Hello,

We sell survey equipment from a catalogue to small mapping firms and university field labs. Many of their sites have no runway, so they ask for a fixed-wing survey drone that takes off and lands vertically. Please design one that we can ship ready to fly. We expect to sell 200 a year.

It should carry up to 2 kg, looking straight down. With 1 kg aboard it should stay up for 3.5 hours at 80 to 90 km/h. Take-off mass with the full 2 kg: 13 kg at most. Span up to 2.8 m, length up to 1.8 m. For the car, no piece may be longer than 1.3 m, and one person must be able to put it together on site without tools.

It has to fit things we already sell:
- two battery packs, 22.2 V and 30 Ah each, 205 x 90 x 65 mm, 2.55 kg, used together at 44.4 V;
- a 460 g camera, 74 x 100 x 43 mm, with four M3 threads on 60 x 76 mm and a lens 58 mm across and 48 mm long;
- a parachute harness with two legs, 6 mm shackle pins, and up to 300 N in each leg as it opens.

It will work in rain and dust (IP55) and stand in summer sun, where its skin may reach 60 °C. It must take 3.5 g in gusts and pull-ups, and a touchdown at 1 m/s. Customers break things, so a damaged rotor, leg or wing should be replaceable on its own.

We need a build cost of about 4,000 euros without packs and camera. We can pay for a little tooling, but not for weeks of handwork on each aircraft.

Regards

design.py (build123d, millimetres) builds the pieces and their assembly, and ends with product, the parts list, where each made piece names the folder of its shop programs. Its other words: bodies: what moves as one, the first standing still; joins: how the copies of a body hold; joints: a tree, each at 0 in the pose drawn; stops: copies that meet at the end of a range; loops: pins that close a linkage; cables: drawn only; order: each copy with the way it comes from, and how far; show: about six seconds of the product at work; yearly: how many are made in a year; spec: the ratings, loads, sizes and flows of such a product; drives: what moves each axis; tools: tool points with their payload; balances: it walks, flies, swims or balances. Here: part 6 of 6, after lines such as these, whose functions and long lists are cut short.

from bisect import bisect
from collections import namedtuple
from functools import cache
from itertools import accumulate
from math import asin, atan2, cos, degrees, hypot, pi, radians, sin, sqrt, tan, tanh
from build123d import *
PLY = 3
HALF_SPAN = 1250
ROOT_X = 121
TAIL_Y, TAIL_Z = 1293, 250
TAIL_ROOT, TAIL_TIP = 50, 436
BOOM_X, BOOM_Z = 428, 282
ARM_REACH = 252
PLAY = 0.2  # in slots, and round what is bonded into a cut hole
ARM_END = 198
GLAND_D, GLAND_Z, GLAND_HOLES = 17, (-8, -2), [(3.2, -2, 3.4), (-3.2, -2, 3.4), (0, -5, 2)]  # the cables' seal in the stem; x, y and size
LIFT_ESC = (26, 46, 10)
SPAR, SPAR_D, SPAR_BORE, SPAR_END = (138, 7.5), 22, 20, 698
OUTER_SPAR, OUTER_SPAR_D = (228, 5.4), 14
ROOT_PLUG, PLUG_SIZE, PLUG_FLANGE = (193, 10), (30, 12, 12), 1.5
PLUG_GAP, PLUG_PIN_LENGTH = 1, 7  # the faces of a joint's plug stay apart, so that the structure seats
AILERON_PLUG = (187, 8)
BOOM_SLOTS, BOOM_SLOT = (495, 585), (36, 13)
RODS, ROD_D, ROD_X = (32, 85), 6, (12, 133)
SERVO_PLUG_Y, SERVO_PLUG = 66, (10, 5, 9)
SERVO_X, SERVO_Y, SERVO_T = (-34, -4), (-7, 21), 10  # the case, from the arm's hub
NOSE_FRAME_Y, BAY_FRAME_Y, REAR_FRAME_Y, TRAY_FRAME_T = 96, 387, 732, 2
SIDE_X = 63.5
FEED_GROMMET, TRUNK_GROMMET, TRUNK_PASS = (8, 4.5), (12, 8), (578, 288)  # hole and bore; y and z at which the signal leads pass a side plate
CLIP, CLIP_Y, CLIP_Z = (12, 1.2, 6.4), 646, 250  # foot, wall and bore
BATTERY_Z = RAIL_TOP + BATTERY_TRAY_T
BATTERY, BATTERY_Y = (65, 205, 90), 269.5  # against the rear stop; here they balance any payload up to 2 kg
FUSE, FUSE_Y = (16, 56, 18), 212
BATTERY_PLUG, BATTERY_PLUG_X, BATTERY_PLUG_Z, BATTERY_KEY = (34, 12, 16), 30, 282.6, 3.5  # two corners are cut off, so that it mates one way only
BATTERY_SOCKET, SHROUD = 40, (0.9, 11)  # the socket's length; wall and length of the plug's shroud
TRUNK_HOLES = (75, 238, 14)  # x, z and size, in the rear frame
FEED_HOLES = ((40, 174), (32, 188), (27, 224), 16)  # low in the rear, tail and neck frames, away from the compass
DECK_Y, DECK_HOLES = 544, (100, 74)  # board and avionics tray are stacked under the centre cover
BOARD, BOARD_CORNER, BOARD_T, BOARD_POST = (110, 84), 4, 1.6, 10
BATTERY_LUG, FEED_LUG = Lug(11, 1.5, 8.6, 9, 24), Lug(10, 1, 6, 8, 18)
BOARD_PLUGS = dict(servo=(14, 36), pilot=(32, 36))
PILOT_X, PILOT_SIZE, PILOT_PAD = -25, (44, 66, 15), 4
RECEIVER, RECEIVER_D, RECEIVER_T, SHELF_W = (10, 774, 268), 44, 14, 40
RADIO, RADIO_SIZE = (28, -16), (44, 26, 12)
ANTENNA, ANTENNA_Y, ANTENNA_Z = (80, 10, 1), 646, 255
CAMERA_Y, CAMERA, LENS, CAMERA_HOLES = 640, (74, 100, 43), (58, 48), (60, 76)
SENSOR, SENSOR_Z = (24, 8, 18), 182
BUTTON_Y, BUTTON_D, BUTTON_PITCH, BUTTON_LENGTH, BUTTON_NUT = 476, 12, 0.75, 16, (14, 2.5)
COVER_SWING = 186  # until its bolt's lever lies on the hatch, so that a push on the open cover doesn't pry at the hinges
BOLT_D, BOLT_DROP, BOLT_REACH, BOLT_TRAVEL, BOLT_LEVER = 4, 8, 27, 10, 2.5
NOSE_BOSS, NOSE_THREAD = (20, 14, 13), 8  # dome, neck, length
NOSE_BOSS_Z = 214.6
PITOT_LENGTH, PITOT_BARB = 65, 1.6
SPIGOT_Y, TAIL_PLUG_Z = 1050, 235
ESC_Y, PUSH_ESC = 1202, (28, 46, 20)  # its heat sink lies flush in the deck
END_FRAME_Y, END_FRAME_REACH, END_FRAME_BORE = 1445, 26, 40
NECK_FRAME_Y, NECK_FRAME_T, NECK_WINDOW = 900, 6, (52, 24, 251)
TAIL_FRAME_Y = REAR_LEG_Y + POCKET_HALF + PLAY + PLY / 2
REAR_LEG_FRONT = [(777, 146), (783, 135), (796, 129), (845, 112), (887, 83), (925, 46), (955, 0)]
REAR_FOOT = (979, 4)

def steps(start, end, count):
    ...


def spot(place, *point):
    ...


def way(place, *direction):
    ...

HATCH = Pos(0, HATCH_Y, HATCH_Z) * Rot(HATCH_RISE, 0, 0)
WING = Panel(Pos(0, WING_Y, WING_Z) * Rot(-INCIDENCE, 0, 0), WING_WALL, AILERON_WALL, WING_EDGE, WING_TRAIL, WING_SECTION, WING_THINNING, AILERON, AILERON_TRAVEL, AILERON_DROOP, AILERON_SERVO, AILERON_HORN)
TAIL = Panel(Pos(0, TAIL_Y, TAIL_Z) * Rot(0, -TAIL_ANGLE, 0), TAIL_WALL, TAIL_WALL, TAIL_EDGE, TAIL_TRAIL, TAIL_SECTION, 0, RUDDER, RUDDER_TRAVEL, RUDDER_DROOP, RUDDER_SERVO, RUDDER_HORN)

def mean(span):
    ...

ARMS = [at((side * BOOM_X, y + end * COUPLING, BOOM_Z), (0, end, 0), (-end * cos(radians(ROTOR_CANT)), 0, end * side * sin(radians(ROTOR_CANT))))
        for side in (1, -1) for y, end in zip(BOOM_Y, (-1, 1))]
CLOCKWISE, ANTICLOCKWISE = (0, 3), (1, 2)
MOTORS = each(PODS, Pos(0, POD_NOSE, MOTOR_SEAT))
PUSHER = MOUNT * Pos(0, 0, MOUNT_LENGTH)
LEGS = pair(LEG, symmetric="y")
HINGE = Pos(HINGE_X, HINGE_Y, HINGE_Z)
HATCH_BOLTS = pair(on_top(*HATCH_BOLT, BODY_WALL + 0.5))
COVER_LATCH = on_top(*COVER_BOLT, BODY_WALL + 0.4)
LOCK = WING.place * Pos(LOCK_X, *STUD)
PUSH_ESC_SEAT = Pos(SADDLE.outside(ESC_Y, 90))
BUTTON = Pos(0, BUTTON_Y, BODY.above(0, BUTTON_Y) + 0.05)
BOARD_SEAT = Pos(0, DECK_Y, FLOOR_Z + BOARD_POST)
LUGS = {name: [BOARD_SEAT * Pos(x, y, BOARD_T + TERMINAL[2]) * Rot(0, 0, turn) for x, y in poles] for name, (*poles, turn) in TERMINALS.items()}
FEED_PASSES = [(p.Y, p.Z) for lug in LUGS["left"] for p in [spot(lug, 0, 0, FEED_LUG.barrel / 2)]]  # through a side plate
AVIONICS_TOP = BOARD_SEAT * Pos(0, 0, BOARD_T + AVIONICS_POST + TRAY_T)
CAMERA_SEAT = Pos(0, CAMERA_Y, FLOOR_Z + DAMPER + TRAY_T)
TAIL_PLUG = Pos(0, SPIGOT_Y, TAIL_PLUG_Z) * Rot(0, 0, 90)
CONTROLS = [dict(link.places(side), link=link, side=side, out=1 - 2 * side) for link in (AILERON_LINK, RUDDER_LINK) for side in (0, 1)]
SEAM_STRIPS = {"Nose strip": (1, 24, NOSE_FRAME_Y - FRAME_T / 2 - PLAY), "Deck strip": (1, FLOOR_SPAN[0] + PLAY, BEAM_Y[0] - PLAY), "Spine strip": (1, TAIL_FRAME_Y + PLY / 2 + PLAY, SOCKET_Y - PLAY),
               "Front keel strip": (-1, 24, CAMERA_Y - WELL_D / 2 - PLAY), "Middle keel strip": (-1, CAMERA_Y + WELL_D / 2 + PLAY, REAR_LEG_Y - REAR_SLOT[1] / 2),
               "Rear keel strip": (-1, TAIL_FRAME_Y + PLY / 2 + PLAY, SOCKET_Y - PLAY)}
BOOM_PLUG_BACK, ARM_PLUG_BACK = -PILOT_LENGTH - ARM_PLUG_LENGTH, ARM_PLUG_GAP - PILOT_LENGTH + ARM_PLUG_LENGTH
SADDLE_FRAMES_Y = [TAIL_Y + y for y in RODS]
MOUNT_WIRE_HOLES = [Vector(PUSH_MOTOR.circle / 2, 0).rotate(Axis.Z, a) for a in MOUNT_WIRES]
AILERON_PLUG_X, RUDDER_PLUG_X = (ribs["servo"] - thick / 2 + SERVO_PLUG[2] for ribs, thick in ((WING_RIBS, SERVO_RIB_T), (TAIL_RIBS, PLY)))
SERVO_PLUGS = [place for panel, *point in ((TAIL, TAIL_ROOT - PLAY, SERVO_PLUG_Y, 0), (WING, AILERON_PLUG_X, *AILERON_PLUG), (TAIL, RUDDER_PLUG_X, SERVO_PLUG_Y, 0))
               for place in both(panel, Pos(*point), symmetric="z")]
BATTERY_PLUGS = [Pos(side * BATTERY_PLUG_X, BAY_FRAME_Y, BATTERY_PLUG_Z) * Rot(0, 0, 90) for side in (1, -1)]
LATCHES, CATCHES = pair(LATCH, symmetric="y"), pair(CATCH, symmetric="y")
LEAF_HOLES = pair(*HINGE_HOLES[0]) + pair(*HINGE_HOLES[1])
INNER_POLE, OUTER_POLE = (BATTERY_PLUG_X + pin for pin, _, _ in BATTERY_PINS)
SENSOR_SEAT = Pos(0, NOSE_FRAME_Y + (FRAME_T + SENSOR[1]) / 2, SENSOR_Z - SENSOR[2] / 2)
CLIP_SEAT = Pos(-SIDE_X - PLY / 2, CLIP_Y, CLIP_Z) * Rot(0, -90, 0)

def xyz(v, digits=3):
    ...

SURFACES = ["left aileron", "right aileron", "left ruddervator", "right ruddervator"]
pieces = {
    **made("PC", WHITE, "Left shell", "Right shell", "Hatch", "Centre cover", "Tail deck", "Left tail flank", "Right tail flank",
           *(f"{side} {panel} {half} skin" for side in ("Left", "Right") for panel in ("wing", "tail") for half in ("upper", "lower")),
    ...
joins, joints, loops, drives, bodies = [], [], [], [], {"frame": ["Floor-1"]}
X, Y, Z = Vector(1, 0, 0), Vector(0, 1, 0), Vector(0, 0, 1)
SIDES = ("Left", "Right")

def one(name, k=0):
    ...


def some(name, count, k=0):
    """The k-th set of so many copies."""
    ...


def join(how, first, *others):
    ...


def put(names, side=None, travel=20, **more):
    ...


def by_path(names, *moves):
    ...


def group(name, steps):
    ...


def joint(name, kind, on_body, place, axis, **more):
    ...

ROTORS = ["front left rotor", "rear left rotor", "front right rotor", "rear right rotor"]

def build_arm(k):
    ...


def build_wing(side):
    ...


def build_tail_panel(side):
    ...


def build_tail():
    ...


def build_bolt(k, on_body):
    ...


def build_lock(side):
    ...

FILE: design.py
def build_fuselage():
    shells = ["Left shell-1", "Right shell-1"]
    frames = ["Nose frame-1", "Front leg frame-1", "Rear leg frame-1", "Bay frame-1"]
    plates, rails, cheeks, strips = some("Side plate", 2), some("Rail", 2), some("Socket cheek", 2), [one(name) for name in SEAM_STRIPS]
    join("glue", *shells)
    for side, shell in enumerate(shells):
        rib = one("Fairing rib", side)
        join("glue", shell, *frames, *strips, "Rear frame-1", "Tail frame-1", "Neck frame-1", "Hatch sill-1", "Tail socket-1", "Nose boss-1", "Camera well-1", "Hinge beam-1", plates[side], rib)
        join("glue", one("Leg socket", side), *frames[1:3])
        join("glue", plates[side], "Floor-1", "Bay frame-1", "Rear frame-1", "Sleeve-1", "Hinge beam-1")
        join("glue", plates[side], *some("Feed grommet", 2, side), one("Trunk grommet", side))
        join("glue", rails[side], *frames)
        join("glue", rib, "Sleeve-1", one("Lock block", side), one("Joint socket", side), one("Root gasket", side))
        join("glue", one("Lock block", side), one("Lock seal", side))
        join("glue", "Bay frame-1", one("Battery plug", side))
        join("press", one("Battery plug", side), one("Battery socket", side))  # the grip of its sprung contacts; a hand pulls it
        join("tie", one("Battery strap", side), "Battery tray-1", *some("Battery", 2))  # hook and loop
        join("glue", one("Pack fuse", side), one("Battery", side))  # foam tape
        join("glue", one("Hinge pin", side), one(f"{SIDES[side]} hinge fork"))
    join("glue", "Rear socket-1", "Rear frame-1", "Neck frame-1", *cheeks)
    join("glue", "Tail frame-1", "Receiver shelf-1")
    join("glue", "Floor-1", *some("Post screw", 4), *some("Damper screw", 4))  # so that posts and dampers unscrew from above
    join("glue", "Hinge beam-1", "Button nut-1")
    join("solder", "Distribution board-1", *some("Power terminal", 8))
    join("glue", plates[1], "Cable clip-1")
    join("glue", "Battery tray-1", "Front stop-1", "Rear stop-1")
    join("glue", "Front stop-1", "Stop pad-1")
    join("glue", "Camera well-1", "Floor-1", "Camera window-1")
    join("glue", "Hatch sill-1", "Hatch gasket-1", "Bay frame-1", "Nose frame-1")
    join("glue", "Tail socket-1", "Joint socket-3", "Tail gasket-1")
    for first, second in (("Nose frame", "Airspeed sensor"), ("Side plate", "Antenna"),
                          ("Avionics tray", "Autopilot pad"), ("Autopilot pad", "Autopilot"), ("Receiver shelf", "Satellite receiver"), ("Avionics tray", "Radio")):
        join("glue", one(first), one(second))  # self-adhesive tape, which peels off
    socket_screws = some("Socket screw", 8)
    steps_ = [
        put("Floor-1"), put(some("Post screw", 4) + some("Damper screw", 4), -Z), put(some("Board post", 4) + some("Damper", 4), Z),
        group("camera well", [put("Camera well-1"), put("Camera window-1", Z, 50)]), put("@camera well", -Z),
        put(plates[0], X), put(plates[1], -X), put("Antenna-1", X, 10), put("Cable clip-1", -X, 10),
        *(put([*some("Feed grommet", 2, side), one("Trunk grommet", side)], out, 10) for side, out in enumerate((X, -X))), put("Bay frame-1", -Y), put("Rear frame-1", Y), put(some("Battery plug", 2), -Y, 30),
        group("hinge beam", [put("Hinge beam-1"), put("Button nut-1", -Z)]), put("@hinge beam", Z),
        group("rear socket", [put("Rear socket-1"), put(cheeks[0], X), put(cheeks[1], -X), put(some("Rear leg screw", 2), X), put(some("Rear leg nut", 2), -X)]), put("@rear socket", Y),
        put("Tail frame-1", Z, 60), put("Neck frame-1", Y), put("Receiver shelf-1", -Y, 10), put("Satellite receiver-1", Z), put(rails, -Y),
        group("leg frames", [put(frames[1]), put(some("Leg socket", 2), Y), put(socket_screws[::2], -Y), put(frames[2], Y), put(socket_screws[1::2], Y)]), put("@leg frames", -Z),
        put("Nose frame-1", -Y), put("Airspeed sensor-1", Z, 130), put("Hatch sill-1", Z, 60), put("Hatch gasket-1", Z, 60), put("Sleeve-1", X, 250),
        put(shells[0], X, 140), put(strips, -X, 110), group("tail socket", [put("Tail socket-1"), put("Joint socket-3", -Y), put("Tail gasket-1", Y, 50)]), put("@tail socket", -X, 50), put(shells[1], -X, 140),
        put("Arming button-1", Z, 30), put("Nose boss-1", -Y), put("Pitot tube-1", -Y, 30)]
    for side, out in enumerate((X, -X)):
        steps_ += [group(f"root {side + 1}", [put(one("Fairing rib", side)), put(one("Lock block", side), -out), put(one("Lock seal", side), way(LOCK, *Z)),
                                              put(one("Joint socket", side), -out), put(one("Root gasket", side), out)]),
                   put(f"@root {side + 1}", out, 30)]
    for side, leg in enumerate(LEGS):
        steps_ += [put(one("Leg bracket", side), way(leg, *X), 60), put(one("Bracket screw", side), -way(leg, *X), 200), put(one("Front leg", side), way(leg, *X), 40), put(one("Thumb screw", side), way(leg, *Z))]
    under_sleeve = (Z * 8, Y * (CAMERA_Y - DECK_Y), Z * 150)  # in through the centre cover's opening
    return steps_ + [
        put("Rear leg-1", -Z, 60), put("Rear leg screw-3", X, 30), put("Rear leg nut-3", -X),
        group("battery tray", [put("Battery tray-1"), put(["Front stop-1", "Rear stop-1"], Z), put("Stop pad-1", Y)]), by_path("@battery tray", -Y * 18, Z * 160), put(some("Tray screw", 2), Z, 150),
        group("board", [put("Distribution board-1"), put(some("Power terminal", 8), Z)]), by_path("@board", *under_sleeve),
        by_path(some("Battery lug", 2) + some("Feed lug", 6), Z * 14, *under_sleeve[1:]), put(some("Terminal screw", 8), Z, 140), put(some("Tray post", 4), Z, 140),
        group("avionics", [put("Avionics tray-1"), put(["Autopilot pad-1", "Radio-1"], Z), put("Autopilot-1", Z)]), by_path("@avionics", *under_sleeve), put(some("Deck screw", 4), Z, 100),
        group("payload", [put("Payload tray-1"), put("Camera-1", Z, 60), put(some("Camera screw", 4), -Z)]), put("@payload", Z, 190), put(some("Payload screw", 4), Z, 130)]


def build_cover():
    tongues, forks = ([one(f"{side} hinge {part}") for side in SIDES] for part in ("tongue", "fork"))
    seals = [one(f"{edge} seal") for edge in ("Front", "Rear", *SIDES)]
    join("glue", "Centre cover-1", "Cover rib-1", *seals)
    join("glue", "Centre cover-1", *tongues, *some("Leaf nut", 4))  # bedded in sealant, as are the screws, which pass the cover inside its seals
    bodies["cover"] = ["Centre cover-1", "Cover rib-1", *seals, *tongues, *some("Leaf screw", 4), *some("Leaf nut", 4), "Bolt body-3", *some("Bolt screw", 4, 2)]
    joint("cover", "hinge", "frame", HINGE, X, range=[0, COVER_SWING], after={"cover bolt": BOLT_TRAVEL}, holds_by="hand")
    fixed, moving = [], []
    for side in (0, 1):
        join("glue", tongues[side], *some("Leaf screw", 2, side))
        fork_up, tongue_up = (way(LEAF_HOLES[first + 2 * side], *Z) for first in (0, 4))
        fixed += [put(forks[side], fork_up), put(some("Fork screw", 2, side), fork_up)]
        moving += [put(tongues[side], tongue_up), put(some("Leaf screw", 2, side), tongue_up), put(some("Leaf nut", 2, side), -tongue_up, 5)]
    return [*fixed, group("cover", [put("Centre cover-1"), *moving, *build_bolt(2, "cover"), by_path("Cover rib-1", way(COVER_LATCH, 0, 12, -0.8), -Z * 20), put(seals[:2], -Z), put(seals[2:], -Z)]),
            put("@cover", path=[xyz(way(COVER_LATCH, 0, -7, 0.5)), xyz(Z * 40)], turn={"at": xyz(spot(COVER_LATCH, 0, BOLT_REACH, 0)), "axis": [1, 0, 0], "angle": -3.5}),
            put("Hinge pin-1", X, 25), put("Hinge pin-2", -X, 25)]


def build_hatch():
    up, ends = way(HATCH, *Z), ["Front bulkhead-1", "Rear bulkhead-1"]
    join("glue", "Hatch-1", "Hatch frame-1", *ends)
    join("glue", "Hatch frame-1", *ends)
    return [group("hatch", [put("Hatch-1"), *build_bolt(0, "frame"), *build_bolt(1, "frame"), put(ends[0], -up, 30), put(ends[1], way(HATCH_BOLTS[0], *Y)), put("Hatch frame-1", -up)]),
            put("@hatch", path=[xyz(way(HATCH, 0, 9, 1)), xyz(up * 60)], turn={"at": xyz(spot(HATCH, 0, 0, 24)), "axis": [1, 0, 0], "angle": 10})]


order = [*build_fuselage(), *build_cover(), *build_tail(), put("@tail", Y, 60)]
for side, latch in enumerate(LATCHES):
    order += [by_path([one(f"Latch {part}", side) for part in ("base", "lever", "bail")], way(latch, 0.7, 0, 0.3), way(latch, 0, 0, 20)), put(some("Latch screw", 2, side), way(latch, *Z)), *build_tail_panel(side)]
order += [put("Joiner-1", X, 450)]
for side, out in enumerate((X, -X)):
    order += [*build_wing(side), put(f"@{SIDES[side].lower()} wing", out, 220), build_lock(side)]
for k, arm in enumerate(ARMS):
    order += [*build_arm(k), put(f"@arm {k + 1}", way(arm, *Z), 40)]
order += [put(some("Battery", 2), Z, 160), put(some("Pack fuse", 2), Z, 60), put(some("Battery strap", 2), in_place="threaded"), by_path(some("Battery socket", 2), -Y * 16, Z * 50), *build_hatch()]


# ---- Cables ----

cables = []
RED, NEGATIVE, SIGNAL, HOSE = "#b3161b rubber", "black rubber", "#d8d8d8 rubber", "#9fc6d8 rubber"


def run(d, finish, start, leave, via, end, arrive, place=Pos(), sides=(1,)):
    """A cable from one terminal to another, with the ways in which it leaves and arrives; side -1 is its mirror image."""
    points = [Vector(p) for p in (start, *via, end)]
    ways = [Vector(leave), *((b - a).normalized() + (c - b).normalized() for a, b, c in zip(points, points[1:], points[2:])), Vector(arrive)]
    for side in sides:
        through = [["frame", *(xyz((side * v.X, v.Y, v.Z), 2) for v in (spot(place, *p), way(place, *w).normalized()))] for p, w in zip(points, ways)]
        cables.append({"d": d, "finish": finish, "through": through})


def lead(across, start, leave, via, end, arrive, place=Pos(), sides=(1,)):
    """Plus, minus and signal side by side."""
    for k, colour in enumerate((NEGATIVE, RED, SIGNAL)):
        shift = across * ((k - 1) * CORE)
        run(CORE, colour, Vector(start) + shift, leave, moved(via, *shift), Vector(end) + shift, arrive, place, sides)


def moved(points, *shift):
    return [Vector(p) + Vector(shift) for p in points]


def twisted(via, sign):
    """One core of a twisted pair that runs aft through those points."""
    line = Edge.make_spline([Vector(p) for p in via])
    return [line @ t + Vector(sign * (FEED + 1) / 2, 0, 0).rotate(Axis.Y, 90 * k) for k, t in enumerate(steps(0, 1, 16))]


def board_pad(x, y, height):
    return spot(BOARD_SEAT, x, y, BOARD_T + height)


def barrel(name, pole):
    """Where a lead leaves its lug, and which way."""
    lug, place = BATTERY_LUG if name == "battery" else FEED_LUG, LUGS[name][pole]
    return spot(place, lug.end, 0, lug.barrel / 2), way(place, *X)


def through_plate(side, dy, dz):
    """Into and out of a trunk's grommet."""
    return [(side * (SIDE_X + end * PLY), TRUNK_PASS[0] + dy, TRUNK_PASS[1] + dz) for end in (-1, 1)]


def on_pilot(x, y):
    return spot(AVIONICS_TOP, PILOT_X + x, y, PILOT_PAD + PILOT_SIZE[2])


BOTH = (1, -1)
MAIN, FEED, BRANCH, PHASE, CORE = 6.6, 4.4, 3.4, 2.6, 1.2  # 6, 10, 14, 16 and 24 AWG
LEAD_D = 2  # a twisted pair, or a position sensor's thin cores for supply, return and signal
PACK_FRONT, SOCKET_BACK, PLUG_BACK = BATTERY_Y - BATTERY[1] / 2, BATTERY_PLUGS[0].position.Y - BATTERY_SOCKET, BATTERY_PLUGS[0].position.Y + BATTERY_PLUG[2]
ROOT_BACK, TAIL_BACK = (face - PLUG_GAP - PLUG_SIZE[2] for face in (ROOT_X, SPIGOT_Y))
ROOT_OUT, TAIL_OUT = (face + PLUG_SIZE[2] for face in (ROOT_X, SPIGOT_Y))

# The packs, each through its fuse, in series through their plugs; the leads arch up, so that a socket can be pulled
LEAD_Z = BATTERY_Z + BATTERY[2] + FUSE[2] / 2
for side, colours in ((1, (NEGATIVE, RED)), (-1, (RED, NEGATIVE))):
    for x, colour in zip((INNER_POLE, OUTER_POLE), colours):
        loop, arch, socket = [(x, PACK_FRONT - 21, 264), (x, PACK_FRONT, LEAD_Z)], [(x, 292, 303)], (x, SOCKET_BACK, BATTERY_PLUG_Z)
        fuse_in, fuse_out = ((x, FUSE_Y + end * FUSE[1] / 2, LEAD_Z) for end in (-1, 1))
        if colour == RED:
            run(MAIN, colour, (x, PACK_FRONT, 243), -Y, loop, fuse_in, Y, sides=(side,))
            run(MAIN, colour, fuse_out, Y, arch, socket, Y, sides=(side,))
        else:
            run(MAIN, colour, (x, PACK_FRONT, 243), -Y, [*loop, fuse_in, fuse_out, *arch], socket, Y, sides=(side,))
run(MAIN, RED, (-INNER_POLE, PLUG_BACK, BATTERY_PLUG_Z), Y, [(-19, 424, 288), (0, 438, 296), (19, 424, 288)], (INNER_POLE, PLUG_BACK, BATTERY_PLUG_Z), -Y)
for pole, (colour, sign) in enumerate(((RED, 1), (NEGATIVE, -1))):
    start, leave = barrel("battery", pole)
    run(MAIN, colour, start, leave, [(start.X + (sign * OUTER_POLE - start.X) * share, y, z) for share, y, z in ((0.2, 456, 228), (0.8, 434, 266))], (sign * OUTER_POLE, PLUG_BACK, BATTERY_PLUG_Z), -Y)
    # Board to wing roots. Outside the side plate each lead hangs in a loop, from which rain drips to the drains; the loop is also its slack.
    y, z = FEED_PASSES[pole]
    root = spot(WING.place, ROOT_BACK, ROOT_PLUG[0] + 10 * sign, ROOT_PLUG[1])
    drip = ([(79, 9, -7), (79, 24, -19), (81, 41, -8), (85, 42, 20)], [(82, 4, -6), (86, 16, -15), (89, 30, -2), (88, 31, 22)])[pole]
    run(FEED, colour, *barrel("left", pole), [(SIDE_X, y, z), (SIDE_X + 7, y + 0.5, z - 0.4), *moved(drip, 0, y, z), (90, root.Y + 1, 268)], root, X, sides=BOTH)
    # Board to tail joint, down through the floor, twisted and along the belly for the compass's sake, and on to the pusher's controller
    start, leave = barrel("tail", pole)
    dive = [(start.X, 474, 205), (start.X, 470, 188), (start.X, 486, 174)]
    belly = [(-31, 530, 171), (-36, 585, 170), (-46, 630, 171), (-46, 690, 173), *((-x, y, z) for (x, z), y in zip(FEED_HOLES, (REAR_FRAME_Y, TAIL_FRAME_Y, NECK_FRAME_Y))), (-4, 995, 233)]
    run(FEED, colour, start, leave, dive + twisted(belly, -sign), spot(TAIL_PLUG, TAIL_BACK - SPIGOT_Y, 10 * sign, 0), Y)
    run(FEED, colour, spot(TAIL_PLUG, PLUG_SIZE[2], 10 * sign, 0), Y, [], spot(PUSH_ESC_SEAT, -7 * sign, -PUSH_ESC[1] / 2, -11), Y)

# Wing roots to both arms; plus, minus and throttle lie side by side. The four arms are alike, not mirrored,
# so plus lies on the same contact of every coupling, and in the right wing it crosses over minus on its way there.
for (colour, pin), (dx, dz), lift, (*hole, d) in zip(((RED, 10), (NEGATIVE, -10), (SIGNAL, 0)), ((3.8, 1), (-3.8, 1), (0, -3)), (4.5, 0, -4), GLAND_HOLES):
    for k, arm in enumerate(ARMS):
        side, end = BOTH[k // 2], (-1, 1)[k % 2]
        lane, contact = dx * side, spot(arm, dx, dz, BOOM_PLUG_BACK)
        if end < 0:
            before, cross, after = [(170, 172, 18), (205, 140, 24), (240, 106, 18), (300, 100, 10)], (342, 103, 9), [(385, 106, 9), (412, 100, 3)]
            inside = (BOOM_X + lane, BOOM_SLOTS[0] - 22, BOOM_Z + dz)
        else:  # plus and minus over the outer spar, throttle under it
            before, cross, after = [(180, 192, 9)], (220, 190, 9), [(260, 188, 9), (385, 180, 9), (412, 187, 5)]
            inside = (BOOM_X - lane, spot(WING.place, 0, *OUTER_SPAR).Y, BOOM_Z + (9.2 if dx else -9.5))
        via = moved(before, 0, dx, 0.7 * dz) + moved([cross] * (side < 0), 0, 0, lift) + moved(after, 0, lane, 0.7 * dz)
        run(d, colour, spot(WING.place, ROOT_OUT, ROOT_PLUG[0] + pin, ROOT_PLUG[1] - 2 * end), X, [*(spot(WING.place, *p) for p in via), inside],
            (abs(contact.X), contact.Y, contact.Z), Y * end, sides=(side,))
    # Arm plugs to the lift controllers
    for arm in ARMS:
        run(d, colour, (dx, dz, ARM_PLUG_BACK), Z, [(*hole, ARM_END + z) for z in (-40, -16, 4)], (dx * 0.7, -3 if dx else -5, ARM_REACH - LIFT_ESC[1] / 2), Z, arm)
for motor in MOTORS:
    for y in (-8, 0, 8):
        run(PHASE, NEGATIVE, (LIFT_ESC[0] / 2, y, -9), X, [], (LIFT_ESC[0] / 2 + 9.5, y, 0), Z, motor)
    run(LEAD_D, SIGNAL, (LIFT_ESC[0] / 2, 13, -9), X, [], (LIFT_ESC[0] / 2 + 9.5, 13, 0), Z, motor)  # to the position sensor

# Pusher's controller to its motor
for x, hole in zip((7, 0, -7), MOUNT_WIRE_HOLES):
    end = spot(PUSHER, *hole)
    run(BRANCH, NEGATIVE, spot(PUSH_ESC_SEAT, x, PUSH_ESC[1] / 2, -12), Y, [(x, 1255, 243), (x, SADDLE_FRAMES_Y[0], 228), (x * 1.3, SADDLE_FRAMES_Y[1], 226), (end.X * 0.95, END_FRAME_Y, end.Z)], end, Y)

# Servos. Each has a plug beside its lid, and enough lead to come out before it is pulled.
for side in BOTH:
    span = [(154, 200, 3), (190, 204, 6), (260, 200, 10), (330, 176, 14), (385, 171, 9), (BOOM_X, 176, 4.4), (480, 184, 8), (562, 188, 9)]
    lead(Y, (ROOT_OUT, ROOT_PLUG[0] + 3, ROOT_PLUG[1] - 4), X, span, (AILERON_PLUG_X - SERVO_PLUG[2], *AILERON_PLUG), X, WING.place, (side,))
    lead(Y, (TAIL_ROOT + SERVO_PLUG[2] - PLAY, SERVO_PLUG_Y, 0), X, [], (RUDDER_PLUG_X - SERVO_PLUG[2], SERVO_PLUG_Y, 0), X, TAIL.place, (side,))
    for k, loop in ((0, [(6, -8), (7, -50), (20, -62), (30, -46)]), (2, [(5, -8), (6, -20), (16, -27), (22, -16)])):
        panel = CONTROLS[k]["link"].panel
        start = spot(panel.place.inverse() * SERVO_PLUGS[2 + k], SERVO_PLUG[2], 0, 0)
        lead(Z, start, X, moved(loop, *start), spot(panel.place.inverse() * CONTROLS[k]["servo"], SERVO_X[0] + 8, SERVO_Y[0], 2), Y, panel.place, (side,))
    socket = spot(TAIL.place, TAIL_ROOT - SERVO_PLUG[2] - PLAY, SERVO_PLUG_Y, 0)
    lead(Vector(0.7, 0.7, 0), (3, TAIL_OUT, TAIL_PLUG_Z - 3), Y, [(8, 1190, 228), (14, 1260, 232), (13, SADDLE_FRAMES_Y[0], 237), (8, socket.Y - 6, 246), spot(TAIL.place, 22, SERVO_PLUG_Y, 0)],
        socket, way(TAIL.place, *X), sides=(side,))
run(LEAD_D, SIGNAL, (0, TAIL_OUT, TAIL_PLUG_Z + 3), Y, [], spot(PUSH_ESC_SEAT, 0, -PUSH_ESC[1] / 2, -11), Y)

# Autopilot. Its leads pass the side plates ahead of the payload bay, and run aft outside them.
for side, x, rise in ((1, 14, [(2, 574, 284), (36, 576, 289)]), (-1, -14, [(-45, 573, 283)])):
    drip = [(side * 80, 580, 279), (side * 93, 589, 281)]
    run(3, SIGNAL, on_pilot(x, 26), Z, [*rise, *through_plate(side, -2, 0), *drip], spot(WING.place, side * ROOT_BACK, *ROOT_PLUG), X * side)
for start, rise, dz, onward, end, arrive in (
        (on_pilot(-4, 30), (-38, 579, 281), -1.6, [(-48, TAIL_FRAME_Y, 236), (-14, NECK_FRAME_Y, NECK_WINDOW[2]), (-3, 985, 242)], (0, TAIL_BACK, TAIL_PLUG_Z), Y),
        (on_pilot(4, 30), (-32, 579, 285), 1.6, [(-62, 757, 254), (-36, 772, 270)], Vector(RECEIVER) + (-RECEIVER_D / 2, 0, 5), X)):
    along = [(-72, 580.5, 288), (-78, 592, 285), (-74, 612, 266), (-70, 629, 252), *(spot(CLIP_SEAT, 0, y, CLIP[1] + CLIP[2] / 2 + 0.2) for y in (-CLIP[0] / 2, CLIP[0] / 2)), (-73, 695, 241), (-TRUNK_HOLES[0], REAR_FRAME_Y, TRUNK_HOLES[1])]
    run(3, SIGNAL, start, Z, [rise, *through_plate(-1, 1.2, dz), *moved(along, 0, 0, dz), *onward], end, arrive)

for (x, y), socket in zip(BOARD_PLUGS.values(), (12, 22)):
    run(3, RED, board_pad(x, y, 7), Z, [(x, DECK_Y + socket + 4, 242)], spot(AVIONICS_TOP, PILOT_X + PILOT_SIZE[0] / 2, socket, 13), -X)
lead(Z, spot(AVIONICS_TOP, PILOT_X + PILOT_SIZE[0] / 2, RADIO[1], 8), X, [], spot(AVIONICS_TOP, RADIO[0] - RADIO_SIZE[0] / 2, RADIO[1], 8), X)
run(LEAD_D, NEGATIVE, spot(AVIONICS_TOP, RADIO[0] + RADIO_SIZE[0] / 2, RADIO[1], 8), X, [(57, 540, 255), (52, 564, 272), (54, 577, 284), *through_plate(1, 1.6, 0), (75, 589, 286), (75, 616, 250), (76, 638, 234)],
    (SIDE_X + PLY / 2 + ANTENNA[2], ANTENNA_Y, 232), -X)
run(3, NEGATIVE, spot(AVIONICS_TOP, PILOT_X, PILOT_SIZE[1] / 2, 10), Y, [(-21, 586, 263), (-16, 590, 284), (-14, 604, 296), (-15, 618, 280)], spot(CAMERA_SEAT, -16, -20, CAMERA[2]), -Z)  # unplugged at the camera
lead(X, spot(BUTTON, 0, 0, -BUTTON_LENGTH), -Z, [(-18, 494, 290)], on_pilot(-6, -27), -Z)
lead(X, spot(SENSOR_SEAT, -8, SENSOR[1] / 2, 12), Y, [(-24, 128, 196), (-68, 165, 205), (-78, 260, 226), (-80, BAY_FRAME_Y, 240), (-74, 430, 262), (-52, 480, 282)], on_pilot(-14, -27), -Z)
for x in (-PITOT_BARB, PITOT_BARB):  # total and static pressure
    run(3, HOSE, (x, NOSE_BOSS[2] + 8, NOSE_BOSS_Z), Y, [(2 * x, 86, 213)], spot(SENSOR_SEAT, 2.5 * x, 0, SENSOR[2]), -Z)


def flying(lift, push, roll=0, pitch=0, yaw=0):
    """Turns of the rotors and the pusher, and each surface's share of its travel."""
    move = {name: 360 * lift * (-1 if k in CLOCKWISE else 1) for k, name in enumerate(ROTORS)}
    for name, c, share in zip(SURFACES, CONTROLS, (roll, -roll, pitch + yaw, pitch - yaw)):
        link = c["link"]
        move[f"{name} servo"] = round(link.turn(share * link.panel.travel) - link.turn(-link.panel.droop[c["side"]]), 1)
    return {**move, "pusher": -360 * push}


product = {
    "name": "Fixed-wing VTOL survey drone",
    "yearly": 200,
    "pieces": pieces,
    "bodies": bodies,
    "joins": joins,
    "joints": joints,
    "stops": [{"joint": "cover", "at": COVER_SWING, "between": ["Bolt pin-3", "Hatch-1"]}],
    "loops": loops,
    "drives": drives,
    "balances": True,
    "tools": [{"on": "Payload tray-1", "at": xyz(CAMERA_SEAT.position), "payload_kg": 2}],
    # Rails:
    #   44.4 V (50.4 V full), 50 A in hover (58 with 2 kg), 110 A in transition, 192 A with all five motors at their peak: both packs in series, through their 150 A fuses,
    #   their keyed 200 A anti-spark plugs (the isolator) and 6 AWG to the board's terminals and shunts. Each controller limits its own branch's current.
    #   7.4 V, 5 A: the board's first converter, to the autopilot's servo bus. 5.3 V, 3 A: its second, to the autopilot, with the voltage and current signals. Each has a 3 A fuse in a holder at its input.
    # Lift motors: a 60 A controller in each pod, 34 A peak from the bus (59 N at 8000 rpm); 10 AWG to the wing's root plug, 14 AWG through boom, arm plug and tube; throttle and its return beside them.
    #   In hover each front motor gives 37 N and 0.95 N m (40 N and 1.02 with 2 kg), and each rear one 29 N: all under the 1.05 N m that they bear for good.
    #   In cruise the controllers park the rotors lengthwise, by the motors' position sensors.
    # Pusher: the 115 A controller in the tail boom, 56 A peak; 10 AWG through the tail plug. Commutation is sensorless and braking electric.
    # Servos: 7.4 V, return and pulse in one lead from the autopilot, through the root plugs, or the tail plug and the saddle's plugs, to a plug beside each servo.
    # Receiver, radio and airspeed sensor: 5 V and data in one lead each from the autopilot. Camera: 7.4 V and trigger in one lead. Antenna: a coaxial lead from the radio.
    # Arming button: on the autopilot's safety input; it cuts every motor and servo output, as the radio's motor cut does.
    "cables": cables,
    "order": order,
    "show": [
        {"move": flying(3, 0), "seconds": 1.5, "steady": True},
        {"move": flying(6, 2, pitch=0.9), "seconds": 1.5, "steady": True},
        {"move": flying(7, 4, roll=0.9, yaw=0.9), "seconds": 1, "steady": True},
        {"move": flying(7, 6, roll=-0.9, yaw=-0.9), "seconds": 1, "steady": True},
        {"move": flying(7, 8), "seconds": 1, "steady": True},
    ],
    "spec": {"size": [2 * HALF_SPAN, 1620, None], "grams": 11460, "volts": 44.4, "ip": 55, "run_hours": 3.5,
             "loads": [{"on": "Lift stator-1", "newtons": 59, "way": xyz(way(MOTORS[0], *Z)), "at": xyz(MOTORS[0].position)},  # full thrust
                       {"on": "Main spar-1", "newtons": 250, "way": [0, 0, 1], "at": xyz(spot(WING.place, 580, *SPAR))},  # a wing's lift at 3.5 g
                       {"on": "Outer spar-1", "newtons": 88, "way": [0, 0, 1], "at": xyz(spot(WING.place, 930, *OUTER_SPAR))},  # its share outside the main spar
                       {"on": "Rear saddle frame-1", "newtons": 95, "way": [0, 0, -1], "at": [0, TAIL_Y + RODS[1], TAIL_Z]},  # the tail at 3.5 g, with 50 N of air load
                       {"on": "Rear leg-1", "newtons": 550, "way": [0, 0, 1], "at": [0, mean((REAR_LEG_FRONT[-1][0], REAR_FOOT[0])), 0]},  # touching down at 1 m/s
                       {"on": "Pusher stator-1", "newtons": 60, "way": [0, -1, 0], "at": xyz(PUSHER.position)},
                       {"on": "Payload tray-1", "newtons": 70, "way": [0, 0, -1], "at": xyz(CAMERA_SEAT.position)}]},  # 2 kg at 3.5 g
}
